**Visit note: sifting drum for a self-cleaning cat litter box**

The customer moulds plastic and rubber parts for pet appliances. They need the removable drum that a cat enters, and which turns after each visit to separate clumps from clean litter. Volume is 30,000 a year. Their moulds can have straight slides but no collapsing cores. Assembly is by hand with straight screwdrivers.

**Use**
- Holds 5.1 kg of clumping litter (0.9 kg/L, slips at about 40°) and a cat of 8 kg.
- Grains up to 4 mm go back to the bed. Clumps of 15 to 60 mm drop into a drawer under the drum's middle, whose mouth is 260 mm long along the axis. The bed ends level.
- One cycle takes at most 2 minutes.
- Entrance at least 220 mm wide and 195 mm high above the sill. Sill at most 160 mm above the drum's underside. Headroom at least 270 mm over the middle of a full bed.
- A forepaw puts 40 N on the sill. A claw pulls with 30 N on anything hanging in the chamber.
- Urine, grit and washing with water. Owners clean the wet and sifting parts without tools, and will lift the drum out full.

**Limits**
- 530 mm across, 500 mm long, 3.5 kg empty.

**The base, already fixed**
- Pinion: module 4, 20°, ISO 53 profile, for a 220 mm pitch circle on the drum. It gives 9 N m at the drum, at 1 rpm, both ways.
- Open saddle at the driven end, for a round seat 67 mm across and 6 mm wide.
- Two rollers at the entrance end, for a 283 mm track.
- Two Hall sensors, at radii of 70 and 98.4 mm, for the home and dump positions.
- Sensor angles and the rollers' place along the axis can be set to suit the drum.

## Design

**What the drum has to bear**

Litter and cat weigh 13.1 kg, so the floor carries about 130 N. The cat is out when the drum turns. I budget 2.8 kg for the empty drum, so a full one weighs 7.9 kg, or 78 N. That is also the load on a hand that lifts it.

The bed's centre lies about 0.18 m below the axis. Litter that slips at 40° needs 5.1 × 9.81 × 0.18 × sin 40° = 5.8 N m. A bed that sticks until it stands level with the axis needs 9.0 N m.

**Sifting with one loose plate**

The drum turns 220° out, 40° past home on the way back, then home. That is 520°, or 87 s at 1 rpm. The overshoot equals the litter's slip angle and levels the bed.

A fixed sieve would force the returning litter through the mesh a second time. I hinge the plate at 154 mm from the axis and give it 20° of swing. At rest it hangs open, 50 mm above the full bed. After about 30° of turn its own weight lays its free edge on the shell, before the litter slips at 40°. On the way back the litter pushes it open and runs home through a gap of about 41 mm. It needs no spring or motor. Its openings are 11 mm square, which pass 4 mm grains and hold 15 mm clumps.

**A pocket over the cat's head**

Clean litter collects behind a wall with two flats, 150 mm from the axis. That is 27.5 mm outside the entrance's radius and leaves about 311 mm over the middle of a full bed. At dump the second flat slopes 60°, and the clumps slide down it to the waste port. Side walls 40 mm high narrow the stream from about 355 mm at the hinge to about 222 mm at the foot. The port is about 230 mm wide, inside the drawer's 260 mm. The chute ends in the open port, so there is no shelf for clumps to rest on.

**Why the body is in five pieces**

A one-piece body fails at assembly: the pocket wall measures about 280 mm from edge to edge and can't pass a 245 mm entrance. Two bowls joined round the middle would cut the port in two, just where a hand lifts the drum.

So two side shells meet in the plane of the axis, a cover closes the top, and two floor halves close the bottom. All are ABS with a 2.3 mm wall, injection moulded, the usual process for 30,000 a year. Shells and floors are drawn sideways, and their end walls are 2° cones, with extra draft cut inside near the middle plane. The floor is separate because the slot that holds the pad opens upward; in a one-piece side shell, the sideways draw couldn't form it.

The floor hangs by a groove on a ledge of the side shells, 1.6 mm thick in the middle plane and 3.3 mm at the sides. Two catches a side keep it there. The cover rests on a 6 mm half lap. Five barbs hold its right edge, which the whole bed crosses, and screws hold the rest. The port's lower edge has a 16 mm flange for lifting.

**Keeping urine off the seams**

Gaskets in the floor seams would still leave a hard floor for clumps to stick to. A silicone bowl with a 1.2 mm wall covers the seams in one piece and flexes as the drum turns. It is compression moulded. Its brim stands 25 mm above the full line, and its edge presses behind a bead. Above it the seams meet mostly grains, and liquid only as splashes.

**Drive and bearings**

The gear is one ABS moulding with 55 teeth 16 mm wide, a flange and a hollow journal. At 9 N m the tooth force is 9 / 0.110 = 82 N. Taken wholly at one tip, 8 mm above the cored root, it gives about 5 MPa. The four gear screws sit on a 93 mm radius, so each place sees 9 / 0.093 / 4 = 24 N from the torque, plus its share of the weight. Bosses that enter sockets by 1.5 mm share that shear with the screws.

Turning the gear's journal straight in the saddle would put 39 N of weight on a strip 67 × 6 mm, open to grit: 0.10 MPa. I add an acetal sleeve instead. The 57 mm journal runs inside it over 18.6 mm, at 0.04 MPa on average, or up to 0.12 MPa with the full tooth force added, and the saddle grips the outside. The seat's middle lies 2 mm beyond the running face, so that face's outer edge bears most. The running radius is smaller than the seat's, so at equal friction the inside slips first. An acetal hub keeps the sleeve on.

At the other end a channel ring lines the entrance and forms the 283 mm roller track.

**Bought parts and wiring**

I buy two ring magnets, 8 × 3 × 3 mm, and 39 stainless thread-forming screws in three sizes. The drum has no cable, contact or hose, so it can be washed whole.

**Assembly and service**

1. Screw the pocket wall into the right shell.
2. On the bench, join the floor halves and lay in the pad. Slide the floor onto the right shell, then snap on the left shell and screw it to the right shell and the pocket wall.
3. Fit the cover, litter guard and entrance rim.
4. Screw on the gear with its magnets. Pass the centre cap through the entrance and screw it from outside.
5. Fit sleeve and hub, and snap in the sieve last.

Every screw has a cross recess and can be reached with a straight driver. The owner unclips the sieve, pulls out the pad through the entrance and hoses the pocket through its mouth.

**Check against the brief**

- Size: met, 478 mm across and 454 mm long over hub and rim, against 530 and 500 mm.
- Mass: the budget is 2.8 kg, but the pieces add up to nearer 3.1 kg. Both are under 3.5 kg; to be confirmed by weighing. At 3.1 kg a full drum weighs 80 N instead of 78 N.
- Litter: met, but only just. 5.1 kg fills 5.67 L, and the upper line is at 5.7 L. The pocket holds an estimated 6.5 L at its worst angle, to be tested.
- Entrance: met, 245 mm wide and 216 mm high over the sill, against 220 and 195 mm. The chute's side walls reach up to 12.5 mm inside the entrance's outline, further in. The height still clears 195 mm there: over the sill's middle it is 94 + 110 / sin 70° = 211 mm.
- Sill: met at 145 mm, of 160 mm allowed.
- Headroom: met, about 311 mm where 270 mm is needed.
- Cycle: met, 87 s of the 120 s allowed.
- Grains and clumps: the mesh suits both sizes. Clearing every clump, and a level bed, are to be tested. A clump that lies badly could leave by the entrance, as the chute's side walls are 40 mm high and clumps reach 60 mm. If one does, the wall at that end must be raised before release, by at most 15 mm so that the entrance keeps its 195 mm.
- Drive: to be tested. A sliding bed needs 5.8 N m plus friction and the drum's own imbalance. A fully stuck bed needs all 9 N m and leaves nothing for friction, so the motor may stall. I rely on the flexing pad to free it, which isn't shown yet, so this stays open. Unless the pad sheds the bed well below 9 N m, it needs a thinner or softer wall, or I must ask the customer for a stronger drive.
- Litter and cat, 130 N: to be tested. I expect the floor to sag about 0.6 mm.
- Forepaw, 40 N: to be tested. I estimate 24 MPa in the plate under the lip, if the load spreads over 40 mm of width.
- Claw, 30 N: to be tested. A downward rake bears on the clips' closed sides. In the worst direction, wet and at the loosest sizes, clips and pins 14 mm long may let go at about 30 N, which leaves no margin. So I make them 21 mm long. The hold grows with the length, to about 30 × 21 / 14 = 45 N. If one pin takes all of that, its root sees about 15 MPa. Before release the clips and their pins must withstand the claw's pull in a test, wet and at the loosest sizes. The owner has to pull half as hard again too.
- Lifting full: to be tested at the port's lower edge, where I estimate 20 MPa.
- Cleaning without tools: to be tested for the sieve, whose 21 mm clips must still come off by hand when dry and at the tightest sizes. With the sieve off, the pocket can be hosed. The pad also comes out by hand, but working its edge back in under the litter guard and the centre cap's apron is to be tested. The cover stays on.
- Urine, grit and washing: to be tested for leaks past the pad's brim, wear in the sleeve and rust on the magnets.
- Base interfaces: met for teeth (4 × 55 = 220 mm), seat (67 mm across, with 6.4 mm between collar and hub for the 6 mm saddle), track (283 mm) and both sensor radii (70 and 98.4 mm).
- Labour: met, as all 39 screws take a straight driver.
- Tooling: meant for straight slides without collapsing cores. The draw and draft of each piece must be checked with the toolmaker before release.

design.py (build123d, millimetres) builds the pieces and their assembly, and ends with product, the parts list, where each made piece names the folder of its shop programs. Its other words: bodies: what moves as one, the first standing still; joins: how the copies of a body hold; joints: a tree, each at 0 in the pose drawn; holds_by: the pair that keeps a setting, or hand, or load; stops: copies that meet at the end of a range; order: each copy with the way it comes from, and how far; show: about six seconds of the product at work; stands: false if it is held, hung or bolted down; mounted: what a wall, door or bench holds; part_of: the larger machine; carries: the load of its use; yearly: how many are made in a year; spec: the ratings, loads, sizes and flows of such a product; turn: leaves its place by turning. Part 1 of 2:

FILE: design.py
"""Sifting drum of a self-cleaning cat litter box.

The drum's own frame has its origin in the middle, Y along the axis with the gear toward -Y, and the litter
pad toward -Z. Angles round the axis count from +X toward +Z. Motor, pinion, saddle, rollers and Hall
sensors belong to the litter box's base, from which the drum lifts out.
"""
from functools import cache
from math import acos, cos, degrees, radians, sin, sqrt, tan

from build123d import *


# Barrel
DRUM_R = 239
# Crown, shoulder and corner: radius, and the slope at which each ends.
DRUM_ARCS = ((950, 5), (260, 22), (62, 88))  # the end walls run on as 2 degree cones, for draft
END_Y = 197  # end wall, at the edge of the gear's flange
ROLL = 6.7
DUMP, PAST_HOME = 220, 40  # its turn from home in a cycle: out, and back by the litter's slip angle
WALL = 2.3
THIN = 2.2  # wall of the pieces inside
RIB = 1.4
DRAFT = 0.6
FAR = 260  # beyond the drum

# Seams
FLOOR_Z, FLOOR_GAP = -148, 0.8  # long seam between sides and floor
KEEL_GAP = 0.8  # between the floor halves
COVER_Z, COVER_R, COVER_ANGLE, COVER_CORNER = 93.5, 141.5, 119, 28  # right edge, end edges, left edge, its corner
COVER_GAP = 0.4
COVER_WAY = 70  # the way the cover lifts off
EAR_R, EAR_L = 5, 16  # its tabs, under flange and rim
LAP, LAP_PLAY = 6, 0.3  # the cover lies all round on a half lap of the side shells
EDGE_RIB_Z, EDGE_RIB_Y, EDGE_RIB_H = 105, 160, 18  # rib inside its right edge
WINDOW_Y, WINDOW_SILL, WINDOW_W, WINDOW_H = (-125, -50, 0, 50, 125), 14.5, 4, 3.5  # windows in that rib: places, sill below its root, and size
BARB, BARB_PLAY, BARB_TIP, BARB_LEAD, BARB_L = 1, 0.2, 1, 30, 16  # barbs of the right shell that snap into them and keep the seam shut under the litter
LAND_ANGLE, LAND_Y, LAND_H = 115, 160, 20  # rib inside its left edge, on which the pocket wall is screwed tight
LIP = 1.6  # lips over the seams in the middle plane
SEAM_LIP_Z, SEAM_SCREW_Z, SEAM_SCREW_H = (-132, -64), -95, 8  # lip and screw that join the side shells behind the gear
EASE_W = 36  # band by the middle plane where the end walls get extra draft
TAB_W, TAB_TOP, TAB_FOOT, TAB_H = 8, -138.3, -150.5, 3.9  # key that clocks the gear

# Thread-forming screws: thread, length, head diameter, head height
SCREW = (2.9, 9.5, 5.5, 2.4)
SHORT_SCREW = (2.9, 8, 5.5, 2.4)
SMALL_SCREW = (2.6, 10, 4.9, 2.15)
PILOT, CLEAR, SINK = 2.3, 3.2, 6
SMALL_PILOT, SMALL_CLEAR, SMALL_SINK = 2, 2.9, 5.2
BOSS_D, SOCKET_D, SEAT = 6.4, 9.2, 2.2  # boss with a pilot hole; boss with a counterbore; floor under a head
PILOT_DEPTH = 8.5

# Gear; its heights count outward from END_Y
MODULE, TEETH, PRESSURE, BACKLASH = 4, 55, 20, 0.6  # mates with the base's pinion: ISO 53 profile, 220 pitch circle
FLANGE_R, FLANGE_FACE_R, FLANGE_H, SKIRT_H = 140, 134, 7, 2.5
GEAR_WALL, TOOTH_WALL = 2.5, 2
FACE_H = FLANGE_H + 16
LIFT = 0.2  # skirts of gear and rim stand clear of the shell
RECESS_R, RECESS_FLOOR_R = 85, 83.5
EDGE_R = 0.8  # at the recess's mouth and on the low bosses
MOUNT_R, MOUNT_ANGLES = 93, (12, 102, 192, 282)
MOUNT_H, SOCKET_H = 11.5, 1.5  # top of the shell's bosses under gear and rim, and how far they enter their sockets
GEAR_RIB_GAPS, GEAR_RIB_R = (6, 10, 20, 24, 33, 38, 47, 52), 95  # the tooth gaps that have a rib behind them
SPIGOT_R, SPIGOT_H = 28.5, 28
STUD_R, STUD_ANGLES, STUD_H, STUD_SEAT = 41, (45, 135, 225, 315), 12.5, 10.7  # screws of the centre cap
MARKERS = ((98.4, 185), (70, 22))  # radius and angle: home in the face, dump on the post
POST_D, POST_BLEND = 10.6, 1.5
POST_SOLID = 13.5  # the post is cored from behind up to this far below its top
MAGNET_D, MAGNET_HOLE, MAGNET_T, MAGNET_SINK = 8, 3, 3, 1.2

# Hub; its heights count from the spigot's top
HUB_R, HUB_RIM, HUB_H = 42, 2.8, 10
HUB_WEB = (3.2, 5.5)
HUB_BORE, HUB_MOUTH, HUB_RING_R = 20, 22.8, 24.5
HUB_SCREW_R, HUB_BOSS_D = 25.7, 7.4
HUB_SKIRT_R, HUB_SKIRT_H = 31, 2

# Plain bearing behind the hub. Its round seat stands clear of the gear's face, so that it drops straight into the base's saddle at any angle
SLEEVE_PLAY, SLEEVE_FLOAT, SLEEVE_R = 0.3, 0.4, 31
SEAT_R, COLLAR_R, COLLAR_T = 33.5, 36.5, 1.8
SLEEVE_FOOT = FLANGE_H + SLEEVE_FLOAT
SLEEVE_H = SPIGOT_H - HUB_SKIRT_H - SLEEVE_FOOT  # its running face
COLLAR_Z = FACE_H + 1.8 - SLEEVE_FOOT  # the seat starts beyond the magnets' screws

# Centre cap, inside the gear end
CAP_HOLE_R, CAP_R, CAP_H = 50, 62, 5
CAP_PILOT_H, CAP_PILOT_T, CAP_BOSS_D = 2.7, 1.8, 5.6
APRON_W, APRON_GAP = 84, 1.5  # it covers the shells' seam down to the pad, and stands off it so that no liquid creeps in

# Entrance
ENTRANCE_R, THRESHOLD = 122.5, 145
RIM_R, RIM_H = 141.5, 22  # track for the base's rollers
RIM_HOLE_R = ENTRANCE_R + WALL + 0.6
TIE_R = 132.5  # circle of the screws under flange and rim
RIM_ANGLES = (40, 100, 160, 220, 280, 340)
GUARD_ANGLES, GUARD_R, GUARD_LIP, GUARD_LIP_W = (240, 300), 141, 18, 150
GUARD_Z, GUARD_BOSS_H = THRESHOLD - DRUM_R, 10
PORT_W, PORT_Z, PORT_CORNER, PORT_X = 228, 60, 15, -95  # waste port: it is open up to the cover, so that the chute ends in the air
PORT_FLANGE = 16  # stiffens its lower edge

# Floor: it hangs by a groove on the ledge of the side shells. Depths count in from the drum's skin
SIDE_Z = FLOOR_Z + FLOOR_GAP / 2  # underside of the side shells
LEDGE_T, LEDGE_SLOPE = 1.6, 0.0095  # thickness in the middle plane, and draft
SHELF_T, HOOK_Z, HOOK_PLAY = 1.8, -142, 0.3  # the groove's lower and upper flange
FALL_X = 135  # from here outward the tops of both flanges have draft
CATCH_X, CATCH_Y, CATCH_W = 175.5, 54, 16  # two catches a side keep the ledge in its groove: their barbs' face, place and width
CATCH_L, CATCH_T, CATCH_BARB, CATCH_NOSE = 9.6, 1.4, 1.3, 2.6
UPSTAND_Z, UPSTAND_OUT, UPSTAND_T = -132.5, WALL + 5, 1.8  # wall round the floor that carries the pad's brim
BEAD_Z, BEAD_OUT = -134.5, WALL + 3  # bead on that wall, behind which the pad's edge is pressed
KEEL_LAP, KEEL_LAP_L = (-3.5, 15), 300  # lip of the left half over the right
KEEL_X, KEEL_SCREWS, KEEL_BOSS_H = 8, (-132, -44, 44, 132), 6

# Pad
PAD_R, PAD_DROP, PAD_WALL = 217, 17.5, 1.2  # a barrel about a lower axis; silicone of 40 Shore A
PAD_ARCS = ((930, 5), (245, 22), (55, 87))
PAD_TOP, PAD_LIP, PAD_SQUEEZE = -126.5, 1.5, 0.6  # the brim falls inward from a lip that presses on the side shells
PAD_FOOT, PAD_BARB = -138.5, 1.4  # its edge in the groove
PAD_NOSE, PAD_LEAD = 2.4, 30  # the edge's foot, narrower than the groove's mouth, and the slope from there up to the barb
DOME_R, DOME_H = 20, 9.5  # over the keel's screws
FILL_LINES = (-152, -179)  # most and least litter, 5.7 and 2.9 litres

# Pocket wall and sieve
POCKET_D = 150  # from the axis, well outside the entrance
POCKET_ANGLES = (35, 70)  # the ways its two flats face
POCKET_END = -174  # the foot of the chute, along the second flat
POCKET_TIES, COVER_TIES = (12, 108), (50, 72)  # screws through the shell alone, and through cover and shell
WEB_TIES, WEB_Y, WEB_W = POCKET_TIES[1:] + COVER_TIES, 185, 26  # the bosses that stand on webs, and these webs' place and foot
TIE_DEPTHS = (14, 9)  # holes in the boss beside the hinge, and in those on webs
SPRUE_D = 4.5
POCKET_RIB_Y, POCKET_RIB_H = 184, 12  # along its free edge
CHUTE_H, CHUTE_T, CHUTE_Y = 40, 1.4, (193, 178.5, 112)  # side walls of the chute: height, top, and y at finger, hinge and foot
STRUTS, STRUT_BOSS_H = ((-160, 37), (-153, 112)), 7.5  # screws through the cover into the second flat: place along it, and y
HINGE_OUT, KNUCKLE_R, KNUCKLE_L = 30, 5.5, 21  # the length of pins and clips sets the pull that unclips the sieve
LUG_Y = {-1: 170, 1: 176}  # the knuckles are unequal, so that the sieve fits one way only
KNUCKLE_LEAD, CLIP_LEAD = 1.5, 1  # chamfers that guide the sieve between them
FINGER, FINGER_T, EAR_X = (9, 64), 3, 36  # the stop under the open sieve: from and to, thickness, and where the sieve starts to lie on it
PIN_D, PIN_CORE, PIN_PLAY, END_PLAY, THROAT = 7, 3.4, 0.5, 1, 6.1  # moulded pins, and the clips that snap over them
SIEVE_SHUT, SIEVE_SWING = -61, 20  # the way the sieve points when shut, and how far it opens; it hangs 50 above the full bed
SIEVE_TILT, SIEVE_PULL = 14, 8  # to come off, it is turned clear of the fingers and pulled so far toward the chamber
SIEVE_T, MESH, BAR = 2.4, 11, 2.6
SIEVE_RIBS, SIEVE_RIB_X, SIEVE_RIB_H = (-9, 0, 9), 140, 10  # the rows of the mesh that carry a rib, and where these end
BEAM_X, BEAM_COLUMN, BEAM_Y, BEAM_T, BEAM_H = 8.5, 10, 168, 2.2, 16  # frame behind the mesh
SIEVE_BORDER = 12  # from its edge to the middle of an opening

ENDS = (-1, 1)  # gear, entrance
UP = (Align.CENTER, Align.CENTER, Align.MIN)
DOWN = (Align.CENTER, Align.CENTER, Align.MAX)
GEAR_END = Plane.XZ.offset(END_Y)


def polar(r, angle):
    return r * cos(radians(angle)), r * sin(radians(angle))


def facing(angle, origin=(0, 0, 0)):
    """A plane whose normal points at this angle round the axis; its y is the drum's."""
    x, z = polar(1, angle)
    return Plane(origin, x_dir=(z, 0, -x), z_dir=(x, 0, z))


def axial(r, angle, y, end):
    """A place on a circle round the axis, y from the middle, with z outward at that end: -1 gear, 1 entrance."""
    x, z = polar(r, angle)
    return Location(Plane((x, end * y, z), x_dir=(1, 0, 0), z_dir=(0, end, 0)))


def strut_places(height):
    """The places of the screws between cover and pocket wall, at this height over the wall's pocket side, with z outward."""
    return [facing(POCKET_ANGLES[1]).location * Pos(x, end * y, POCKET_D + THIN + height) for x, y in STRUTS for end in ENDS]


def profile(radius, arcs, inset):
    """Points (y, r) on a run of tangent arcs, from the crown to the start of the end wall."""
    y, r, start, points = 0, radius - inset, 0, [(0, radius - inset)]
    for size, end in arcs:
        size -= inset
        for slope in (start + (end - start) * k / 6 for k in range(1, 7)):
            points.append((y + polar(size, slope)[1] - polar(size, start)[1], r + polar(size, slope)[0] - polar(size, start)[0]))
        (y, r), start = points[-1], end
    return points


def end_wall(r, inset=0):
    """How far from the middle the drum's conical end lies at this radius."""
    y, corner = profile(DRUM_R, DRUM_ARCS, inset)[-1]
    return y + (corner - r) / tan(radians(DRUM_ARCS[-1][1]))


def crown(y, radius=DRUM_R, arcs=DRUM_ARCS, inset=0):
    """The barrel's radius this far from the middle."""
    points = profile(radius, arcs, inset)
    (y0, r0), (y1, r1) = next(pair for pair in zip(points, points[1:]) if pair[1][0] > abs(y))
    return r0 + (r1 - r0) * (abs(y) - y0) / (y1 - y0)


def catch_places(side):
    """The places of one side's catches, with x outward and the origin at the top of the barb's face."""
    return [Pos(side * CATCH_X, end * CATCH_Y, SIDE_Z) * Rot(0, 0, 90 - side * 90) for end in ENDS]


def edge_root(r):
    """Where the rib inside the cover's right edge stands on this circle of the barrel."""
    return sqrt(r ** 2 - EDGE_RIB_Z ** 2), EDGE_RIB_Z


def window_places():
    """The sills of that rib's windows, on its outer face, with x the way the cover lifts off and z inward."""
    roots = [(y, *edge_root(crown(y, inset=WALL / 2))) for y in WINDOW_Y]
    return [facing(COVER_WAY + 90, (x, y, z)).location * Pos(-WINDOW_SILL, 0, -RIB / 2) for y, x, z in roots]


def keel_places(height):
    """The places of the keel's screws, at this height over the floor's inside."""
    return [Pos(KEEL_X, y, height - crown(y, inset=WALL)) for y in KEEL_SCREWS]


HINGE = facing(POCKET_ANGLES[0]).from_local_coords((HINGE_OUT, 0, POCKET_D + THIN / 2))
SEAM_SCREW = Location(Plane((-LAP, -END_Y - SEAM_SCREW_H, SEAM_SCREW_Z), x_dir=(0, 1, 0), z_dir=(-1, 0, 0)))  # where its two lugs meet
SIEVE_SHUT_PLANE = facing(SIEVE_SHUT + 90, HINGE)
SIEVE_OPEN_PLANE = facing(SIEVE_SHUT - SIEVE_SWING + 90, HINGE)


@cache
def barrel(inset=0, radius=DRUM_R, arcs=DRUM_ARCS, drop=0):
    """The drum's solid body, so far inside its skin."""
    points, slope = profile(radius, arcs, inset), arcs[-1][1]
    tip = points[-1][0] + points[-1][1] / tan(radians(slope))
    along, down = polar(1, slope)
    with BuildPart() as body:
        with BuildSketch(Plane((0, 0, -drop), x_dir=(0, 1, 0), z_dir=(-1, 0, 0))):
            with BuildLine():
                skin = Spline([(-y, r) for y, r in points[:0:-1]] + points, tangents=((along, down), (along, -down)), tangent_scalars=(1, 1))
                Polyline(skin @ 1, (tip, 0), (-tip, 0), skin @ 0)
            make_face()
        revolve(axis=Axis((0, 0, -drop), (0, 1, 0)))
    return body.part


def bowl(inset=0):
    """The pad's solid body."""
    return barrel(inset, PAD_R, PAD_ARCS, PAD_DROP)


def peg(d, length, draft=DRAFT):
    """A round boss or core pin that is d across on z = 0 and widens down to -length; a negative draft narrows it."""
    with BuildPart() as body:
        Cone(d / 2 + length * tan(radians(draft)), d / 2, length, align=DOWN)
    return body.part


def pilot_hole(d=PILOT, depth=PILOT_DEPTH):
    """The cored hole for a thread-forming screw, down from z = 0, with its lead-in."""
    with BuildPart() as hole:
        Cone(d / 2 - depth * tan(radians(DRAFT)), d / 2, depth, align=DOWN)
        Cone(d / 2 - 0.1, d / 2 + 0.4, 0.5, align=DOWN)
    return hole.part


def blade(length, height, thickness=RIB):
    """A drafted rib along x, whose top edge lies on z = 0."""
    with BuildPart() as rib:
        with BuildSketch():
            Rectangle(length, thickness)
        with BuildSketch(Plane.XY.offset(-height)):
            Rectangle(*(size + 2 * height * tan(radians(DRAFT)) for size in (length, thickness)))
        loft(ruled=True)
    return rib.part


@cache
def cover_zone(grow, tabs=False):
    """The cover's outline seen along the axis, grown all round, as a prism through the drum."""
    with BuildPart() as zone:
        with BuildSketch(Plane.XZ) as outline:
            with Locations((0, COVER_Z - grow)):
                Rectangle(4 * FAR, FAR, align=(Align.CENTER, Align.MIN))
            with Locations(Rot(0, 0, COVER_ANGLE) * Pos(0, grow)):
                Rectangle(4 * FAR, 3 * FAR, align=(Align.CENTER, Align.MAX), mode=Mode.INTERSECT)
            Circle(COVER_R - grow, mode=Mode.SUBTRACT)
            fillet(outline.vertices().sort_by_distance((*polar(COVER_R, COVER_ANGLE), 0))[0], COVER_CORNER + grow)
            for angle in COVER_TIES if tabs else ():
                with Locations(Pos(*polar(TIE_R, angle)) * Rot(0, 0, COVER_WAY)):
                    r = EAR_R + grow
                    Polygon((-0.5, 0.05 - r), (EAR_L, -r - 2), (EAR_L, r + 2), (-0.5, r - 0.05), align=None)
                    Circle(r)
        extrude(amount=FAR, both=True)
    return zone.part


def above(side, z, slope=0):
    """All on one side of the drum that lies above the height z, which rises outward by slope."""
    with BuildPart() as zone:
        with BuildSketch(Plane.XZ):
            Polygon(*[(0, z), (side * FAR, z + slope * FAR), (side * FAR, FAR), (0, FAR)][::side], align=None)
        extrude(amount=FAR, both=True)
    return zone.part


def layer(z0, z1):
    """All between two heights."""
    with BuildPart() as zone:
        with Locations((0, 0, z0)):
            Box(2 * FAR, 2 * FAR, z1 - z0, align=UP)
    return zone.part


def skin_patch(inset, thickness, x, y, z):
    """A lip that follows the skin, from this depth inward, inside these limits."""
    with BuildPart() as lip:
        with Locations((x[0], y[0], z[0])):
            Box(x[1] - x[0], y[1] - y[0], z[1] - z[0], align=Align.MIN)
        add(barrel(inset), mode=Mode.INTERSECT)
        add(barrel(inset + thickness), mode=Mode.SUBTRACT)
    return lip.part


def ease(side, end, z0, z1, inset):
    """A flat cut into an end wall's inside between two heights: by the middle plane its cone has no draft."""
    with BuildPart() as cut:
        for x in (0, EASE_W):
            with BuildSketch(Plane.YZ.offset(side * x)):
                deeper = (EASE_W - x) * tan(radians(DRAFT)) + 0.05
                corners = [(end * (end_wall(abs(z), inset) + deeper), z) for z in (z0, z1)] + [(end * (END_Y - inset - 5), z) for z in (z1, z0)]
                Polygon(*corners[::end], align=None)
        loft(ruled=True)
    return cut.part


def port():
    """The waste port, drawn out along -X."""
    with BuildPart() as opening:
        for x, grow in ((PORT_X, 0), (-FAR, 3)):
            with BuildSketch(Plane.YZ.offset(x)):
                with Locations((0, PORT_Z - grow)):
                    RectangleRounded(PORT_W + 2 * grow, FAR, PORT_CORNER + grow, align=(Align.CENTER, Align.MIN))
        loft(ruled=True)
    return opening.part


def seam_lug(z0, z1):
    """A lug for the screw across the seam, standing on the end wall; z counts from where the two meet toward the screw's head."""
    foot = END_Y + SEAM_SCREW_H - end_wall(-SEAM_SCREW_Z, 1 if z0 >= 0 else -0.5)
    with BuildPart() as lug:
        with BuildSketch(Plane.XY.offset(z0)):
            Circle(BOSS_D / 2)
            Polygon((0, -BOSS_D / 2), (foot, -BOSS_D / 2 - 0.1), (foot, BOSS_D / 2 + 0.1), (0, BOSS_D / 2), align=None)
        extrude(amount=z1 - z0)
    return SEAM_SCREW * lug.part


def catch():
    """A springy tongue along x whose barb points down; it rides over the floor's shelf and drops behind it."""
    with BuildPart() as tongue:
        with BuildSketch(Plane.XZ):
            Polygon((CATCH_L, 0), (CATCH_L, CATCH_T), (1 - CATCH_NOSE, CATCH_T - 0.3), (-CATCH_NOSE, 0.6), (-CATCH_NOSE, 0), (-0.5, -CATCH_BARB), (0, -CATCH_BARB), (0, 0), align=None)
        extrude(amount=CATCH_W / 2, both=True)
    return tongue.part


def barb():
    """A thin wedge whose tip stands in a window of the cover's rib; the rib rides down its slope and springs back under it."""
    with BuildPart() as wedge:
        for back in (0, BARB_L):
            with BuildSketch(Plane.XY.offset(BARB - back)):
                with Locations((BARB_PLAY, 0)):
                    Rectangle(BARB_TIP + back / tan(radians(BARB_LEAD)), RIB + 2 * back * tan(radians(DRAFT)), align=(Align.MIN, Align.CENTER))
        loft(ruled=True)
    return wedge.part


def window(length):
    """A window through the cover's rib, drawn outward over this length."""
    return Pos(WINDOW_H / 2, 0, 2 * RIB) * blade(WINDOW_H, length, WINDOW_W)


def side_shell(side):
    """What both side shells share; they meet in the middle plane. side: 1 right, -1 left."""
    own = lambda angles: [a for a in angles if side * cos(radians(a)) > 0]
    with BuildPart() as shell:
        add(above(side, SIDE_Z))
        add(barrel(), mode=Mode.INTERSECT)
        # Hollow, with the ledge on which the floor hangs
        add(above(side, SIDE_Z + LEDGE_T, LEDGE_SLOPE) & barrel(WALL), mode=Mode.SUBTRACT)
        add(barrel(UPSTAND_OUT - HOOK_PLAY), mode=Mode.SUBTRACT)
        bands = ((HOOK_Z - 3, -30), (30, COVER_R - 2))
        add([ease(side, end, *band, WALL) for end in ENDS for band in bands], mode=Mode.SUBTRACT)
        # Catches, in gaps of the ledge
        with BuildPart(mode=Mode.SUBTRACT):
            with Locations(catch_places(side)):
                Box(3 * CATCH_L, CATCH_W + 3, 8)
            add(barrel(WALL), mode=Mode.INTERSECT)
        with Locations(catch_places(side)):
            add(catch())
        # Half lap and opening for the cover
        add(cover_zone(COVER_GAP / 2, side > 0) - barrel(WALL / 2), mode=Mode.SUBTRACT)
        add(cover_zone(-LAP), mode=Mode.SUBTRACT)
        # Centre hole and entrance
        for end, r in ((-1, CAP_HOLE_R), (1, RIM_HOLE_R)):
            with Locations(axial(0, 0, END_Y, end)):
                Cylinder(r, 16, mode=Mode.SUBTRACT)
        # Bosses for gear and rim
        for end, r, angles in ((-1, MOUNT_R, MOUNT_ANGLES), (1, TIE_R, RIM_ANGLES)):
            with Locations([axial(r, a, END_Y + MOUNT_H, end) for a in own(angles)]):
                add(peg(BOSS_D, END_Y + MOUNT_H - end_wall(r, 1)))
                add(pilot_hole(depth=END_Y + MOUNT_H - end_wall(r) - 0.2), mode=Mode.SUBTRACT)
        # Holes for the screws of pocket wall, cover and guard
        with Locations([axial(TIE_R, a, END_Y, end) for a in own(POCKET_TIES + COVER_TIES) for end in ENDS] + [axial(TIE_R, a, END_Y, 1) for a in own(GUARD_ANGLES)]):
            Cylinder(CLEAR / 2, 12, mode=Mode.SUBTRACT)
    return shell.part


def make_right_shell():
    """Laps over the left shell behind the gear, where a screw draws the seam shut."""
    with BuildPart() as shell:
        add(side_shell(1))
        add(skin_patch(-LIP, LIP, (-LAP, LAP), (-FAR, 0), SEAM_LIP_Z))
        add(seam_lug(-2 * LAP + 1, 0))
        with Locations(SEAM_SCREW):
            add(pilot_hole(depth=9.5), mode=Mode.SUBTRACT)
        # Barbs under the lap, which hold the cover's right edge
        with BuildPart():
            with Locations(window_places()):
                add(barb())
            add(barrel(WALL - 0.5), mode=Mode.INTERSECT)
    return shell.part


def make_left_shell():
    """Has the waste port, just beyond the pocket wall."""
    with BuildPart() as shell:
        add(side_shell(-1))
        # Flange inside the port's lower edge
        with BuildPart():
            with Locations(Location(Plane((PORT_FLANGE + 20 - DRUM_R, 0, PORT_Z - 4), x_dir=(0, 1, 0), z_dir=(1, 0, 0)))):
                add(blade(PORT_W, 30, RIB - 0.2))
            add(barrel(1), mode=Mode.INTERSECT)
            add(Pos(PORT_FLANGE, 0, 0) * barrel(WALL), mode=Mode.SUBTRACT)
        add(port(), mode=Mode.SUBTRACT)
        # The port's outer edge is rounded for the hand
        mouth = [face for face in shell.faces(Select.LAST) if face.area < 1000]
        skin = shell.faces().sort_by(SortBy.AREA)[-1]
        fillet([edge for face in mouth for edge in face.edges() if edge in skin.edges()], 0.6)
        add(seam_lug(0, SEAT + 0.8))
        with Locations(SEAM_SCREW):
            Cylinder(CLEAR / 2, 10, mode=Mode.SUBTRACT)
    return shell.part


def edge_rib(reach, height, root):
    """A rib along the cover's inside, standing the way the cover lifts off; root gives its place on a circle of the barrel."""
    half = [(y, r) for y, r in profile(DRUM_R, DRUM_ARCS, WALL / 2)[::3] if y < reach]
    with BuildPart() as rib:
        for y, r in [(-y, r) for y, r in half[:0:-1]] + half:
            with BuildSketch(Plane.XZ.offset(-y)):
                with Locations(Pos(*root(r)) * Rot(0, 0, COVER_WAY + 90)):
                    Trapezoid(RIB + 0.3, height, 90 - DRAFT, align=(Align.CENTER, Align.MIN))
        loft()
    return rib.part


def make_top_cover():
    """The outer wall of the pocket for clean litter."""
    wall = facing(POCKET_ANGLES[1]).offset(POCKET_D + THIN)
    with BuildPart() as cover:
        add(cover_zone(-COVER_GAP / 2, True))
        add(barrel(), mode=Mode.INTERSECT)
        add(barrel(WALL), mode=Mode.SUBTRACT)
        # Half lap all round; over the port the edge keeps its whole thickness
        with BuildPart(mode=Mode.SUBTRACT):
            add(barrel(WALL / 2))
            add(cover_zone(-LAP - LAP_PLAY), mode=Mode.SUBTRACT)
            with Locations((-FAR / 2, 0, 0)):
                Box(FAR, PORT_W - 2, 2 * FAR, mode=Mode.SUBTRACT)
        # The right rib has windows for the shell's barbs; the left one shuts the pocket's foot
        add(edge_rib(EDGE_RIB_Y, EDGE_RIB_H, edge_root))
        with Locations(window_places()):
            add(window(3 * RIB), mode=Mode.SUBTRACT)
        add(split(edge_rib(LAND_Y, LAND_H, lambda r: polar(r, LAND_ANGLE)), wall, mode=Mode.PRIVATE))
        # Wells for the screws that draw the pocket wall against that rib
        with BuildPart():
            with Locations([seat * Rot(180, 0, 0) for seat in strut_places(STRUT_BOSS_H - SOCKET_H)]):
                add(peg(SOCKET_D - 0.4, 30))
            add(barrel(WALL / 2), mode=Mode.INTERSECT)
        with Locations([seat * Rot(180, 0, 0) for seat in strut_places(STRUT_BOSS_H + SEAT)]):
            add(peg(SINK, 30), mode=Mode.SUBTRACT)
        with Locations(strut_places(STRUT_BOSS_H)):
            add(peg(BOSS_D + 0.3, 2, 8), mode=Mode.SUBTRACT)
            Cylinder(CLEAR / 2, 8, mode=Mode.SUBTRACT)
        with Locations([axial(TIE_R, a, END_Y, end) for a in COVER_TIES for end in ENDS]):
            Cylinder(CLEAR / 2, 12, mode=Mode.SUBTRACT)
    return cover.part


def floor_shell(side):
    """What both floor halves share. The side shells close on them from left and right, and so shut them in."""
    rim, shelf = FLOOR_Z - FLOOR_GAP / 2, SIDE_Z - 0.1
    inside = UPSTAND_OUT + UPSTAND_T
    fall = lambda z: above(side, z + FALL_X * LEDGE_SLOPE, -LEDGE_SLOPE)
    with BuildPart() as floor:
        with Locations((side * (FAR + KEEL_GAP) / 2, 0, UPSTAND_Z)):
            Box(FAR, 2 * FAR, FAR, align=DOWN)
        add(barrel(), mode=Mode.INTERSECT)
        # Hollow, under the shelf and inside the upstand
        add(barrel(WALL) - above(side, shelf - SHELF_T, -LEDGE_SLOPE), mode=Mode.SUBTRACT)
        add(barrel(inside), mode=Mode.SUBTRACT)
        add([ease(side, end, *band) for end in ENDS for band in ((shelf - SHELF_T - 1, UPSTAND_Z + 1, inside), (-164, shelf - SHELF_T - 0.4, WALL))], mode=Mode.SUBTRACT)
        # From outside: the seam, room for the side shell, groove for its ledge, and groove for the pad's edge under the bead
        add(layer(rim, 0) - barrel(WALL / 2), mode=Mode.SUBTRACT)
        add(layer(shelf, 0) - barrel(WALL + HOOK_PLAY), mode=Mode.SUBTRACT)
        add(layer(shelf, 0) - above(side, SIDE_Z + LEDGE_T, LEDGE_SLOPE) - barrel(UPSTAND_OUT), mode=Mode.SUBTRACT)
        add(layer(HOOK_Z, BEAD_Z) - barrel(UPSTAND_OUT), mode=Mode.SUBTRACT)
        for z in (shelf, HOOK_Z):
            add((fall(z) & layer(-FAR, z)) - barrel(UPSTAND_OUT), mode=Mode.SUBTRACT)
        # Windows for the catches, and the steps behind which their barbs drop
        with BuildPart(mode=Mode.SUBTRACT):
            with Locations(catch_places(side)):
                Box(CATCH_L + 1, CATCH_W + 2, 2 * (CATCH_T + CATCH_BARB))
            add(fall(shelf), mode=Mode.INTERSECT)
        with Locations([place * Pos(0.1, 0, 0) for place in catch_places(side)]):
            Box(CATCH_L, CATCH_W + 2, 2 * (CATCH_BARB + 0.4), align=(Align.MAX, Align.CENTER, Align.CENTER), mode=Mode.SUBTRACT)
        add(layer(BEAD_Z, 0) - barrel(BEAD_OUT), mode=Mode.SUBTRACT)
    return floor.part


def make_right_floor():
    with BuildPart() as floor:
        add(floor_shell(1))
        # Bosses along the keel
        with Locations(keel_places(KEEL_BOSS_H)):
            add(peg(BOSS_D, KEEL_BOSS_H + 1.1))
            add(pilot_hole(depth=KEEL_BOSS_H + 0.5), mode=Mode.SUBTRACT)
        # Key: it laps over the long seam into a notch of the gear's flange
        with BuildSketch(Plane.YZ.offset(KEEL_GAP / 2)):
            rim, face = FLOOR_Z - FLOOR_GAP / 2, -END_Y - TAB_H
            Polygon((-END_Y + 1.2, TAB_FOOT), (-END_Y + 1.2, rim), (-END_Y + 0.1, rim), (-END_Y - 0.3, TAB_TOP), (face + 0.3, TAB_TOP), (face, rim), (face + 0.1, TAB_FOOT), align=None)
        extrude(amount=TAB_W)
    return floor.part


def make_left_floor():
    with BuildPart() as floor:
        add(floor_shell(-1))
        # Lip over the keel, with sockets that fit over the right half's bosses and take the pull across the seam
        add(skin_patch(WALL, LIP, KEEL_LAP, (-KEEL_LAP_L / 2, KEEL_LAP_L / 2), (-FAR, FLOOR_Z)))
        with BuildPart():
            with Locations(keel_places(KEEL_BOSS_H + SEAT)):
                add(peg(SOCKET_D + 0.6, KEEL_BOSS_H + 2 * SEAT))
            add(barrel(WALL + LIP / 2), mode=Mode.INTERSECT)
        with Locations(keel_places(KEEL_BOSS_H)):
            add(peg(BOSS_D + 0.2, 2 * KEEL_BOSS_H), mode=Mode.SUBTRACT)
            Cylinder(CLEAR / 2, 8, mode=Mode.SUBTRACT)
    return floor.part


def level(body, z):
    """A body's outline at this height."""
    return Pos(0, 0, z) * section(Pos(0, 0, -z) * body, Plane.XY, mode=Mode.PRIVATE).face()


def funnel():
    """The room over the pad's brim, which falls from the wall to the bowl."""
    with BuildPart(mode=Mode.PRIVATE) as room:
        loft([level(bowl(PAD_WALL + 1), UPSTAND_Z + 1), level(barrel(WALL - 0.3), PAD_TOP + 0.3)], ruled=True)
    return room.part


def lead_in():
    """The room under the pad's barb, whose slope leads it past the floor's bead."""
    with BuildPart(mode=Mode.PRIVATE) as room:
        loft([level(barrel(WALL + PAD_NOSE + (z - PAD_FOOT) * tan(radians(PAD_LEAD))), z) for z in (PAD_FOOT - 1, BEAD_Z + 1)], ruled=True)
    return room.part


def make_litter_pad():
    """A soft, liquid-tight bowl that sags as the drum turns and sheds stuck clumps. Its edge is pressed into the groove between floor and side shells, and pulls out for washing."""
    fall, lead = funnel(), lead_in()
    domes = [(KEEL_X, y, DOME_H - DOME_R - PAD_DROP - crown(y, PAD_R, PAD_ARCS)) for y in KEEL_SCREWS]
    with BuildPart() as pad:
        # Brim with its lip, neck and barb
        add(layer(PAD_FOOT, PAD_TOP) & barrel(WALL - PAD_SQUEEZE))
        add(layer(-FAR, PAD_TOP - PAD_LIP) - barrel(WALL + 0.1), mode=Mode.SUBTRACT)
        add(layer(-FAR, UPSTAND_Z) & barrel(BEAD_OUT + PAD_BARB), mode=Mode.SUBTRACT)
        add(layer(BEAD_Z, UPSTAND_Z) & barrel(BEAD_OUT), mode=Mode.SUBTRACT)
        add(lead, mode=Mode.SUBTRACT)
        # Bowl
        add(layer(-FAR, UPSTAND_Z + 0.5) & bowl())
        with Locations(domes):
            Sphere(DOME_R, mode=Mode.SUBTRACT)
        with BuildPart(mode=Mode.SUBTRACT):
            add(bowl(PAD_WALL))
            for z in FILL_LINES:
                add(layer(z - 0.75, z + 0.75) - bowl(PAD_WALL + 0.5), mode=Mode.SUBTRACT)
            with Locations(domes):
                Sphere(DOME_R + PAD_WALL, mode=Mode.SUBTRACT)
        add(fall, mode=Mode.SUBTRACT)
    return pad.part


def tooth_outline(thinner, tip, root):
    """All teeth, involute, with the flanks set in by thinner."""
    pitch = MODULE * TEETH / 2
    base = pitch * cos(radians(PRESSURE))
    involute = lambda r: degrees(tan(acos(base / r)) - acos(base / r))
    half = lambda r: 90 / TEETH + involute(pitch) - involute(r) - degrees((BACKLASH / 2 + thinner) / pitch)
    foot = max(root + 0.25 * MODULE, base + 0.1)
    radii = [foot + (tip - foot) * k / 3 for k in range(4)]
    with BuildLine() as tooth:
        rising = Spline([polar(r, -half(r)) for r in radii])
        falling = Spline([polar(r, half(r)) for r in radii[::-1]])
        Line(rising @ 1, falling @ 0)
        ThreePointArc(falling @ 1, polar(root, 180 / TEETH), polar(foot, 360 / TEETH - half(foot)))
    return Wire([edge.rotate(Axis.Z, 360 * k / TEETH) for k in range(TEETH) for edge in tooth.edges()])


def toothed(z0, z1, thinner, tip, root):
    """The toothed disc between two heights, with its draft."""
    lean = (z1 - z0) * tan(radians(DRAFT))
    return Solid.make_loft([Pos(0, 0, z) * tooth_outline(thinner + d, tip - d + lean, root - d) for z, d in ((z0, 0), (z1, lean))], ruled=True)


def make_gear():
    """Spur gear, flange and journal in one, with the two position markers."""
    tip, root = MODULE * (TEETH / 2 + 1), MODULE * (TEETH / 2 - 1.25)
    back, under = FLANGE_H - GEAR_WALL, FACE_H - GEAR_WALL
    mounts = [polar(MOUNT_R, a) for a in MOUNT_ANGLES]
    studs = [polar(STUD_R, a) for a in STUD_ANGLES]
    home, dump = (polar(*marker) for marker in MARKERS)
    at = lambda places, z: Locations([(*p, z) for p in places])
    with BuildPart() as gear:
        # Flange with its bevelled skirt, and the ring that backs the shell opposite the centre cap's rim
        with BuildSketch(Plane.XZ):
            ring = [(r, end_wall(r) - END_Y) for r in (CAP_R - 2, CAP_R - 2 + RIB)]
            Polygon((0, back), (CAP_R - 2.1, back), *ring, (CAP_R - 1.9 + RIB, back), (FLANGE_FACE_R - 0.9, back), (FLANGE_R - GEAR_WALL, SKIRT_H - 1.3), (FLANGE_R - GEAR_WALL + 0.1, LIFT),
                    (FLANGE_R, LIFT), (FLANGE_R - 0.1, SKIRT_H), (FLANGE_FACE_R, FLANGE_H), (0, FLANGE_H), align=None)
        revolve(axis=Axis.Z)
        add(toothed(FLANGE_H, FACE_H, 0, tip, root))
        # Recess
        with BuildPart(mode=Mode.SUBTRACT) as recess:
            with Locations((0, 0, FLANGE_H)):
                Cone(RECESS_FLOOR_R, RECESS_R, FACE_H - FLANGE_H, align=UP)
            fillet(recess.edges().filter_by(GeomType.CIRCLE).sort_by(Axis.Z)[0], 2)
        fillet(gear.edges(Select.LAST).filter_by(GeomType.CIRCLE).sort_by(Axis.Z)[-1], EDGE_R)
        # Ring and teeth are cored from behind, between ribs
        with BuildPart(mode=Mode.SUBTRACT):
            add(toothed(back, under, TOOTH_WALL, MODULE * TEETH / 2 + 0.5, root - TOOTH_WALL))
            with Locations((0, 0, back)):
                Cone(RECESS_FLOOR_R + 2.3, RECESS_R + 2.3, under - back, align=UP, mode=Mode.SUBTRACT)
            with Locations([Rot(0, 0, 360 / TEETH * (k + 0.5)) * Pos(GEAR_RIB_R, 0, under - 8.5) * Rot(180, 0, 0) for k in GEAR_RIB_GAPS]):
                add(blade(22, 10), mode=Mode.SUBTRACT)
        # Hollow spigot, the drum's journal
        with Locations((0, 0, FLANGE_H)):
            Cone(SPIGOT_R, SPIGOT_R - 0.2, SPIGOT_H - FLANGE_H, align=UP)
        chamfer(gear.edges().filter_by(GeomType.CIRCLE).sort_by(Axis.Z)[-1], 0.5)
        with Locations((0, 0, SPIGOT_H - GEAR_WALL)):
            add(peg(2 * (SPIGOT_R - 0.2 - GEAR_WALL), SPIGOT_H), mode=Mode.SUBTRACT)
        with Locations((0, 0, SPIGOT_H - 1)), PolarLocations(HUB_SCREW_R - 0.8, 4):
            add(peg(6, 9.5, -DRAFT))
        with Locations((0, 0, SPIGOT_H)), PolarLocations(HUB_SCREW_R, 4):
            add(pilot_hole(SMALL_PILOT), mode=Mode.SUBTRACT)
        # Counterbored bosses that sit on the shell's
        with at(mounts, under + 1):
            add(peg(SOCKET_D, under + 1 - (MOUNT_H - SOCKET_H), -DRAFT))
        with at(mounts, FACE_H):
            add(peg(SINK + 0.1, FACE_H - MOUNT_H - SEAT, -DRAFT), mode=Mode.SUBTRACT)
            Cylinder(CLEAR / 2, FACE_H, align=DOWN, mode=Mode.SUBTRACT)
        with at(mounts, MOUNT_H):
            add(peg(BOSS_D + 0.3, 2, 8), mode=Mode.SUBTRACT)
        # Low bosses for the centre cap's screws
        with at(studs, STUD_H):
            add(peg(SOCKET_D, STUD_H - back - 1, 2))
            fillet(gear.edges(Select.LAST).filter_by(GeomType.CIRCLE), EDGE_R)
            add(peg(SMALL_SINK, STUD_H - STUD_SEAT, 0.1), mode=Mode.SUBTRACT)
            Cylinder(SMALL_CLEAR / 2, STUD_H, align=DOWN, mode=Mode.SUBTRACT)
        with at(studs, STUD_SEAT - SEAT):
            add(peg(CAP_BOSS_D + 0.4, STUD_H, 2), mode=Mode.SUBTRACT)
        # Pockets for the position magnets, one of them on a post
        with at([home], under + 1):
            add(peg(POST_D + 0.6, 4.7, -DRAFT))
            add(peg(BOSS_D, 12, -DRAFT))
        with at([dump], FACE_H):
            add(peg(POST_D, FACE_H - back - 1))
        fillet(gear.edges(Select.LAST).filter_by(GeomType.CIRCLE).sort_by(Axis.Z)[0], POST_BLEND)
        with at([dump], FACE_H - POST_SOLID):
            add(peg(POST_D - 4.4, 6), mode=Mode.SUBTRACT)
        with at([home, dump], FACE_H):
            add(peg(MAGNET_D + 0.3, MAGNET_SINK + MAGNET_T, -DRAFT), mode=Mode.SUBTRACT)
        with at([home, dump], FACE_H - MAGNET_SINK - MAGNET_T):
            add(pilot_hole(depth=7.5), mode=Mode.SUBTRACT)
        # Notch for the shell's key
        with Locations(((KEEL_GAP + TAB_W) / 2, -FLANGE_R + 2, TAB_H + 0.3)):
            Box(TAB_W + 0.6, 12, 6, align=DOWN, mode=Mode.SUBTRACT)
    return gear.part


def make_hub():
    """The ribbed flange that keeps the drum in its bearing."""
    low, high = HUB_WEB
    with BuildPart() as hub:
        with BuildSketch(Plane.XZ) as cut:
            Polygon((HUB_BORE, 0), (HUB_BORE + 2.2, 0), (HUB_BORE + 2.8, low), (SPIGOT_R - 0.1, low), (SPIGOT_R, -HUB_SKIRT_H + 0.4), (SPIGOT_R + 0.4, -HUB_SKIRT_H),
                    (HUB_SKIRT_R, -HUB_SKIRT_H), (HUB_SKIRT_R + 0.1, low), (HUB_R - 1.7, low), (HUB_R + 0.2, HUB_H - 1.8), (HUB_R + 0.1, HUB_H), (HUB_R - HUB_RIM + 0.2, HUB_H), (HUB_R - HUB_RIM - 0.8, high),
                    (HUB_RING_R, high), (HUB_RING_R - 0.1, HUB_H - 0.3), (HUB_MOUTH, HUB_H - 0.3), align=None)
            fillet(cut.vertices().group_by(Axis.Y)[-1], 0.9)
        revolve(axis=Axis.Z)
        with Locations((0, 0, HUB_H - 0.6)), PolarLocations((HUB_SCREW_R + HUB_R) / 2, 4):
            add(blade(HUB_R - HUB_SCREW_R - 4, HUB_H - high, 1.2))
        with Locations((0, 0, HUB_H)), PolarLocations(HUB_SCREW_R, 4):
            add(peg(HUB_BOSS_D, HUB_H - low - 1))
        with Locations((0, 0, low + 1)), PolarLocations(HUB_SCREW_R, 4):
            add(peg(HUB_BOSS_D + 0.1, low + 1, -DRAFT))
        with Locations((0, 0, HUB_H)), PolarLocations(HUB_SCREW_R, 4):
            add(peg(SMALL_SINK + 0.1, HUB_H - SEAT, -DRAFT), mode=Mode.SUBTRACT)
            Cylinder(SMALL_CLEAR / 2, HUB_H, align=DOWN, mode=Mode.SUBTRACT)
    return hub.part


def make_bearing_sleeve():
    """The spigot turns in its bore. The saddle takes its seat, between its collar and the hub's flange."""
    bore, room = SPIGOT_R + SLEEVE_PLAY, HUB_SKIRT_R + 0.5
    top = SLEEVE_H + HUB_SKIRT_H + HUB_WEB[0] - 0.2
    with BuildPart() as sleeve:
        with BuildSketch(Plane.XZ):
            Polygon((bore + 0.5, 0), (SLEEVE_R - 0.2, 0), (SLEEVE_R, COLLAR_Z - COLLAR_T), (COLLAR_R, COLLAR_Z - COLLAR_T), (COLLAR_R - 0.05, COLLAR_Z - 0.6),
                    (COLLAR_R - 1.5, COLLAR_Z), (SEAT_R, COLLAR_Z), (SEAT_R - 0.06, top), (room + 0.1, top), (room, SLEEVE_H), (bore - 0.2, SLEEVE_H), (bore, 0.5), align=None)
        revolve(axis=Axis.Z)
    return sleeve.part


def make_centre_cap():
    """Closes the centre hole from inside and holds both side shells against the gear's ring. Heights as on the gear."""
    seat = lambda r: end_wall(r, WALL) - END_Y
    face = seat(CAP_R) - CAP_H
    with BuildPart() as cap:
        with BuildSketch(Plane.XZ) as cut:
            Polygon((0, face), (CAP_R - 4, face), (CAP_R, seat(CAP_R) - 1), (CAP_R, seat(CAP_R)), (CAP_R - 2.6, seat(CAP_R - 2.6)), (CAP_R - 5, face + THIN),
                    (CAP_HOLE_R - 0.2, face + THIN), (CAP_HOLE_R - 0.3, CAP_PILOT_H - 0.5), (CAP_HOLE_R - 0.8, CAP_PILOT_H),
                    (CAP_HOLE_R - CAP_PILOT_T, CAP_PILOT_H), (CAP_HOLE_R - CAP_PILOT_T - 0.1, face + THIN), (0, face + THIN), align=None)
            fillet(cut.vertices().group_by(Axis.Y)[0].sort_by(Axis.X)[-1], 3)
        revolve(axis=Axis.Z)
        # Apron: it lies on the wall by a rib down each side, and ends on the pad's brim
        for inner, off, width, mode in ((CAP_R - 3, APRON_GAP + THIN, APRON_W, Mode.ADD), (CAP_R + 0.1, APRON_GAP, APRON_W - 2 * RIB, Mode.SUBTRACT)):
            with BuildPart(mode=mode):
                with BuildSketch(Plane.XZ):
                    Polygon((inner, seat(inner) - off), (FLANGE_R, seat(FLANGE_R) - off), (FLANGE_R, seat(FLANGE_R)), (inner, seat(inner)), align=None)
                revolve(axis=Axis.Z)
                with Locations((0, PAD_TOP, 0)):
                    Box(width, -PAD_TOP, 20, align=(Align.CENTER, Align.MIN, Align.CENTER), mode=Mode.INTERSECT)
        with Locations([(*polar(STUD_R, a), STUD_SEAT - SEAT) for a in STUD_ANGLES]):
            add(peg(CAP_BOSS_D, STUD_SEAT - SEAT - face - 1))
            add(pilot_hole(SMALL_PILOT, 9), mode=Mode.SUBTRACT)
    return cap.part


def make_entrance_rim():
    """A channel ring: its inner wall lines the entrance, its outer wall runs on the base's rollers. Heights count from END_Y."""
    lean, back, under = RIM_H * tan(radians(DRAFT)), end_wall(ENTRANCE_R, WALL) - END_Y + 0.2, RIM_H - WALL
    with BuildPart() as rim:
        with BuildSketch(Plane.XZ) as cut:
            Polygon((ENTRANCE_R, back), (ENTRANCE_R + WALL - 0.3, back), (ENTRANCE_R + WALL + 0.2, back + 0.5), (ENTRANCE_R + WALL + 0.2 + lean, under),
                    (RIM_R - WALL - lean, under), (RIM_R - WALL, LIFT), (RIM_R, LIFT), (RIM_R - lean, RIM_H), (ENTRANCE_R + lean + 0.05, RIM_H), align=None)
            fillet(cut.vertices().group_by(Axis.Y)[-1], 3.6)
            fillet([v for v in cut.vertices() if abs(v.Y - under) < 0.01], 1.2)
        revolve(axis=Axis.Z)
        places = [polar(TIE_R, -a) for a in RIM_ANGLES]
        with Locations([(*p, under + 1) for p in places]):
            add(peg(SOCKET_D, under + 1 - (MOUNT_H - SOCKET_H), -DRAFT))
        with Locations([(*p, RIM_H) for p in places]):
            add(peg(SINK + 0.1, RIM_H - MOUNT_H - SEAT, -DRAFT), mode=Mode.SUBTRACT)
            Cylinder(CLEAR / 2, RIM_H, align=DOWN, mode=Mode.SUBTRACT)
        with Locations([(*p, MOUNT_H) for p in places]):
            add(peg(BOSS_D + 0.3, 2, 8), mode=Mode.SUBTRACT)
    return rim.part


def make_litter_guard():
    """Lies inside the entrance wall, on the pad's brim, and raises the sill to the threshold."""
    inner = end_wall(-GUARD_Z, WALL + THIN)
    with BuildPart() as guard:
        with BuildSketch(Plane.XZ.offset(-END_Y - 5)) as outline:
            Circle(GUARD_R)
            with Locations((0, GUARD_Z)):
                Rectangle(2 * FAR, GUARD_Z - PAD_TOP, align=(Align.CENTER, Align.MAX), mode=Mode.INTERSECT)
            fillet(outline.vertices().group_by(Axis.Y)[-1], 6)
        extrude(amount=20)
        add(barrel(WALL), mode=Mode.INTERSECT)
        add(barrel(WALL + THIN), mode=Mode.SUBTRACT)
        # Lip that turns litter back, and on which the cat steps
        with Locations(Plane.XZ.location * Pos(0, GUARD_Z - 1.6, GUARD_LIP - inner)):
            add(blade(GUARD_LIP_W, GUARD_LIP + 1, THIN))
        fillet(guard.edges().filter_by(Axis.Z).group_by(Axis.Y)[0], 10)
        # Bosses under the lip, for screws from outside
        with Locations([axial(TIE_R, a, end_wall(TIE_R, WALL) - GUARD_BOSS_H, 1) * Rot(180, 0, 0) for a in GUARD_ANGLES]):
            add(peg(BOSS_D, GUARD_BOSS_H - 1))
        with Locations([axial(TIE_R, a, end_wall(TIE_R, WALL) + 0.1, 1) for a in GUARD_ANGLES]):
            add(pilot_hole(), mode=Mode.SUBTRACT)
    return guard.part


def chute_stations():
    """The run of the chute's side walls in the second flat's frame: place along it, y, and the heights of root and top."""
    second = facing(POCKET_ANGLES[1])
    tip, hinge = (second.to_local_coords(p) for p in (SIEVE_OPEN_PLANE.from_local_coords((FINGER[1] - 1, 0, -SIEVE_T / 2 - 1)), HINGE))
    bend = POCKET_D * tan(radians(POCKET_ANGLES[1] - POCKET_ANGLES[0]) / 2)
    y = lambda x: CHUTE_Y[2] + (CHUTE_Y[1] - CHUTE_Y[2]) * (x - POCKET_END) / (hinge.X - POCKET_END)
    root, top, last = POCKET_D + 0.5, POCKET_D - CHUTE_H, POCKET_END - CHUTE_H * 0.6
    return [(tip.X, CHUTE_Y[0], tip.Z, tip.Z - 2), (hinge.X, CHUTE_Y[1], hinge.Z, hinge.Z - CHUTE_H - 4), (bend, y(bend), root, top),
            (POCKET_END + 1, y(POCKET_END + 1), root, top), (last, y(last), top + 4, top)]

def make_pocket_wall():
    """Two flats that hold the clean litter back, while the clumps slide over them between two side walls to the port."""
    first, second = (facing(a) for a in POCKET_ANGLES)
    middle, bend = sum(POCKET_ANGLES) / 2, (POCKET_ANGLES[1] - POCKET_ANGLES[0]) / 2
    flat = lambda plane, x, z: (plane.from_local_coords((x, 0, z)).X, plane.from_local_coords((x, 0, z)).Z)
    edge, top, under = HINGE_OUT - KNUCKLE_R - 1, POCKET_D + THIN, -SIEVE_T / 2
    stations = chute_stations()
    with BuildPart() as wall:
        # The edge by the sieve is bevelled, so that no clump catches on it
        with BuildSketch(Plane.XZ) as cut:
            Polygon(flat(first, edge - 4, POCKET_D), flat(first, edge, top - 1), flat(first, edge, top), polar(top / cos(radians(bend)), middle), flat(second, POCKET_END + 0.1, top),
                    flat(second, POCKET_END, POCKET_D), polar(POCKET_D / cos(radians(bend)), middle), align=None)
            inside, outside = cut.vertices().sort_by_distance((*polar(POCKET_D, middle), 0))[:2]
            fillet(inside, 20)
            fillet(cut.vertices().sort_by_distance(outside)[0], 20 + THIN)
        extrude(amount=FAR, both=True)
        with Locations(facing(POCKET_ANGLES[1], first.from_local_coords((edge - 4, 0, top)) + second.z_dir * POCKET_RIB_H).location * Rot(0, 0, 90)):
            add(blade(2 * POCKET_RIB_Y, POCKET_RIB_H + 1, RIB + 0.2))
        for end in ENDS:
            # Side wall of the chute: it starts at the end wall and keeps the clumps from the entrance
            for x, y, root, tip in stations:
                with BuildSketch(Plane(second.from_local_coords((x, end * y, root)), x_dir=(0, 1, 0), z_dir=-second.x_dir)):
                    Trapezoid(CHUTE_T + 2 * (root - tip) * tan(radians(DRAFT)), root - tip, 90 - DRAFT, align=(Align.CENTER, Align.MIN))
            loft(ruled=True)
            # Behind it, the finger on which the open sieve lies, and the boss for the screw beside the hinge
            with BuildPart():
                with BuildSketch(Plane.XZ.offset(-end * (CHUTE_Y[1] - 5))):
                    stop = lambda x, z: flat(SIEVE_OPEN_PLANE, x, z)
                    Polygon(flat(first, edge - 6, POCKET_D + 0.3), stop(FINGER[0] - 4, under - FINGER_T), stop(FINGER[1], under - FINGER_T), stop(FINGER[1], under),
                            stop(FINGER[0] - 6, under), flat(first, edge - 6, top - 0.3), align=None)
                extrude(amount=30, dir=(0, end, 0))
                with Locations(axial(TIE_R, POCKET_TIES[0], END_Y, end)):
                    add(peg(BOSS_D, END_Y - CHUTE_Y[1] + 5))
                with BuildSketch(second):
                    run = [(x, end * y) for x, y, *_ in stations[:3]]
                    Polygon(*[*run, (run[-1][0], end * FAR), (FAR, end * FAR), (FAR, run[0][1])][::-end], align=None)
                extrude(amount=FAR, mode=Mode.INTERSECT)
            # Knuckle and pin
            with Locations(Location(Plane((HINGE.X, end * LUG_Y[end], HINGE.Z), z_dir=(0, -end, 0)))):
                Cone(KNUCKLE_R, KNUCKLE_R - KNUCKLE_LEAD, KNUCKLE_LEAD, align=DOWN)
                with Locations((0, 0, -KNUCKLE_LEAD)):
                    add(peg(2 * KNUCKLE_R, 30, -DRAFT))
                Cylinder(PIN_D / 2, KNUCKLE_L, align=UP)
            chamfer(wall.edges(Select.LAST).filter_by(GeomType.CIRCLE).sort_by(Axis((0, 0, 0), (0, end, 0)))[0], 0.6)
            # The other bosses for screws through the end wall stand on webs
            for angle in WEB_TIES:
                boss = second.to_local_coords(axial(TIE_R, angle, WEB_Y, end).position)
                with BuildPart():
                    for height, width in ((boss.Z, BOSS_D + 0.4), (POCKET_D + 0.5, WEB_W)):
                        with BuildSketch(second.offset(height)):
                            with Locations((boss.X, boss.Y)):
                                Rectangle(width, THIN + 2 * (height - boss.Z) * tan(radians(DRAFT)))
                    loft(ruled=True)
                    split(bisect_by=first.offset(POCKET_D + 0.5), keep=Keep.BOTTOM)
                with Locations(axial(TIE_R, angle, END_Y, end)):
                    add(peg(BOSS_D, END_Y - WEB_Y + THIN / 2))
        # Bosses for the screws through the cover, and the foot of the sprue
        with Locations(strut_places(STRUT_BOSS_H)):
            add(peg(BOSS_D, STRUT_BOSS_H + 1))
            add(pilot_hole(depth=STRUT_BOSS_H + 0.5), mode=Mode.SUBTRACT)
        with Locations(second.location * Pos(0, 0, top + STRUT_BOSS_H)):
            add(peg(SPRUE_D, STRUT_BOSS_H + 1, 1.5))
        # Only the screw bosses touch the shells
        with BuildPart(mode=Mode.SUBTRACT):
            add(layer(-FAR, FAR) - barrel(WALL + 0.2))
            with Locations([axial(TIE_R, a, END_Y, end) for a in POCKET_TIES + COVER_TIES for end in ENDS]):
                Cylinder(BOSS_D / 2 + 1, 12, mode=Mode.SUBTRACT)
        add(barrel(WALL), mode=Mode.INTERSECT)
        for angle in POCKET_TIES + COVER_TIES:
            with Locations([axial(TIE_R, angle, end_wall(TIE_R, WALL) + 0.1, end) for end in ENDS]):
                add(pilot_hole(depth=TIE_DEPTHS[angle in WEB_TIES]), mode=Mode.SUBTRACT)
        for end in ENDS:
            with Locations(Location(Plane((HINGE.X, end * END_Y, HINGE.Z), z_dir=(0, end, 0)))):
                add(peg(PIN_CORE + 0.2, END_Y - LUG_Y[end] + KNUCKLE_L - 3, -DRAFT), mode=Mode.SUBTRACT)
                add(peg(2 * (KNUCKLE_R - 2), END_Y - LUG_Y[end] - 3, -DRAFT), mode=Mode.SUBTRACT)
    return wall.part


def make_sieve():
    """Lies on XY with its hinge along Y and its pocket side up. When shut, its free edge meets the shell. A pull on its hinge edge along -Z takes it off its pins."""
    room = section(SIEVE_SHUT_PLANE.location.inverse() * barrel(WALL), Plane.XY.offset(SIEVE_T / 2))
    row, face, lean = (MESH + BAR) / sqrt(2), SIEVE_T / 2, KNUCKLE_L * tan(radians(DRAFT))
    chute = lambda x: CHUTE_Y[1] - 3 + (CHUTE_Y[0] - CHUTE_Y[1]) * x / FINGER[1]
    with BuildPart() as sieve:
        with BuildSketch(Plane.XY.offset(face)) as outline:
            add(Pos(0, 0, -face) * room)
            with Locations((-KNUCKLE_R, 0)):
                Rectangle(FAR, 2 * (END_Y - WALL - 3), align=(Align.MIN, Align.CENTER), mode=Mode.INTERSECT)
            # Room for the pocket wall's fingers and knuckles, and for the clips to spring
            for end in ENDS:
                side, back = LUG_Y[end] - END_PLAY, KNUCKLE_R + 1
                corners = [(-back, side - KNUCKLE_L - 2), (KNUCKLE_R - 1, side - KNUCKLE_L - 2), (KNUCKLE_R - 1, side), (back, side), (back + 4, chute(back + 4)),
                           (EAR_X, chute(EAR_X)), (EAR_X, FAR), (-back, FAR)]
                Polygon(*[(x, end * y) for x, y in corners][::end], align=None, mode=Mode.SUBTRACT)
            # Diamond mesh; grains pass it, clumps don't
            plate = outline.face()
            grid = [(i * row, j * row, 0) for i in range(2, 18) for j in range(-16, 17) if (i + j) % 2 and j not in SIEVE_RIBS and i != BEAM_COLUMN]
            with Locations([p for p in grid if plate.is_inside(p) and plate.outer_wire().distance_to(p) > SIEVE_BORDER]):
                Rectangle(MESH, MESH, rotation=45, mode=Mode.SUBTRACT)
        extrude(amount=-SIEVE_T)
        # Frame: two beams along the hinge, and ribs across them
        with Locations([Pos(x, 0, face + BEAM_H) * Rot(0, 0, 90) for x in (BEAM_X, BEAM_COLUMN * row)]):
            add(blade(2 * BEAM_Y, BEAM_H + 0.5, BEAM_T - 0.2))
        for y, tip in [(j * row, SIEVE_RIB_X) for j in SIEVE_RIBS] + [(end * (BEAM_Y - 2), BEAM_COLUMN * row) for end in ENDS]:
            with Locations(((BEAM_X + tip) / 2, y, face + SIEVE_RIB_H)):
                add(blade(tip - BEAM_X, SIEVE_RIB_H + 0.5, RIB + 0.2))
        # Clips that snap over the pins and turn on them. They open toward the pocket, so that weight, litter and a raking claw bear on their closed sides
        for end in ENDS:
            mouth = Plane((0, end * (LUG_Y[end] - END_PLAY), 0), x_dir=(0, 0, -1), z_dir=(0, end, 0))
            with Locations(mouth):
                Cone(KNUCKLE_R, KNUCKLE_R - CLIP_LEAD, CLIP_LEAD, align=DOWN)
                with Locations((0, 0, -CLIP_LEAD)):
                    Cylinder(KNUCKLE_R, KNUCKLE_L - CLIP_LEAD, align=DOWN)
                add(peg(PIN_D + PIN_PLAY + lean, KNUCKLE_L, -DRAFT), mode=Mode.SUBTRACT)
            for depth, gap in ((0, THROAT + lean), (KNUCKLE_L, THROAT - lean)):
                with BuildSketch(mouth.offset(-depth)):
                    Polygon((0, gap / 2), (-2.6, gap / 2), (-6, gap / 2 + 1.7), (-6, -gap / 2 - 1.7), (-2.6, -gap / 2), (0, -gap / 2), align=None)
            loft(ruled=True, mode=Mode.SUBTRACT)
    return sieve.part


def make_screw(d, length, head, high):
    with BuildPart() as screw:
        with BuildSketch(Plane.XZ):
            with BuildLine():
                Polyline((head / 3, high), (0, high), (0, -length), (0.1 * d, -length), (d / 2, 0.8 * d - length), (d / 2, 0), (head / 2, 0), (head / 2, high / 2))
                TangentArc((head / 2, high / 2), (head / 3, high), tangent=(0, 1))
            make_face()
        revolve(axis=Axis.Z)
        # Cross recess
        with BuildSketch(Plane.XY.offset(high)):
            Rectangle(d, d / 4)
            Rectangle(d / 4, d)
        extrude(amount=-0.6 * high, mode=Mode.SUBTRACT)
    return screw.part


def make_ring_magnet():
    with BuildPart() as magnet:
        Cylinder(MAGNET_D / 2, MAGNET_T, align=UP)
        Cylinder(MAGNET_HOLE / 2, MAGNET_T, align=UP, mode=Mode.SUBTRACT)
        fillet(magnet.edges().filter_by(GeomType.CIRCLE), 0.2)
    return magnet.part


DRUM = Pos(0, 0, DRUM_R) * Rot(0, -ROLL, 0)
GEAR = DRUM * GEAR_END.location
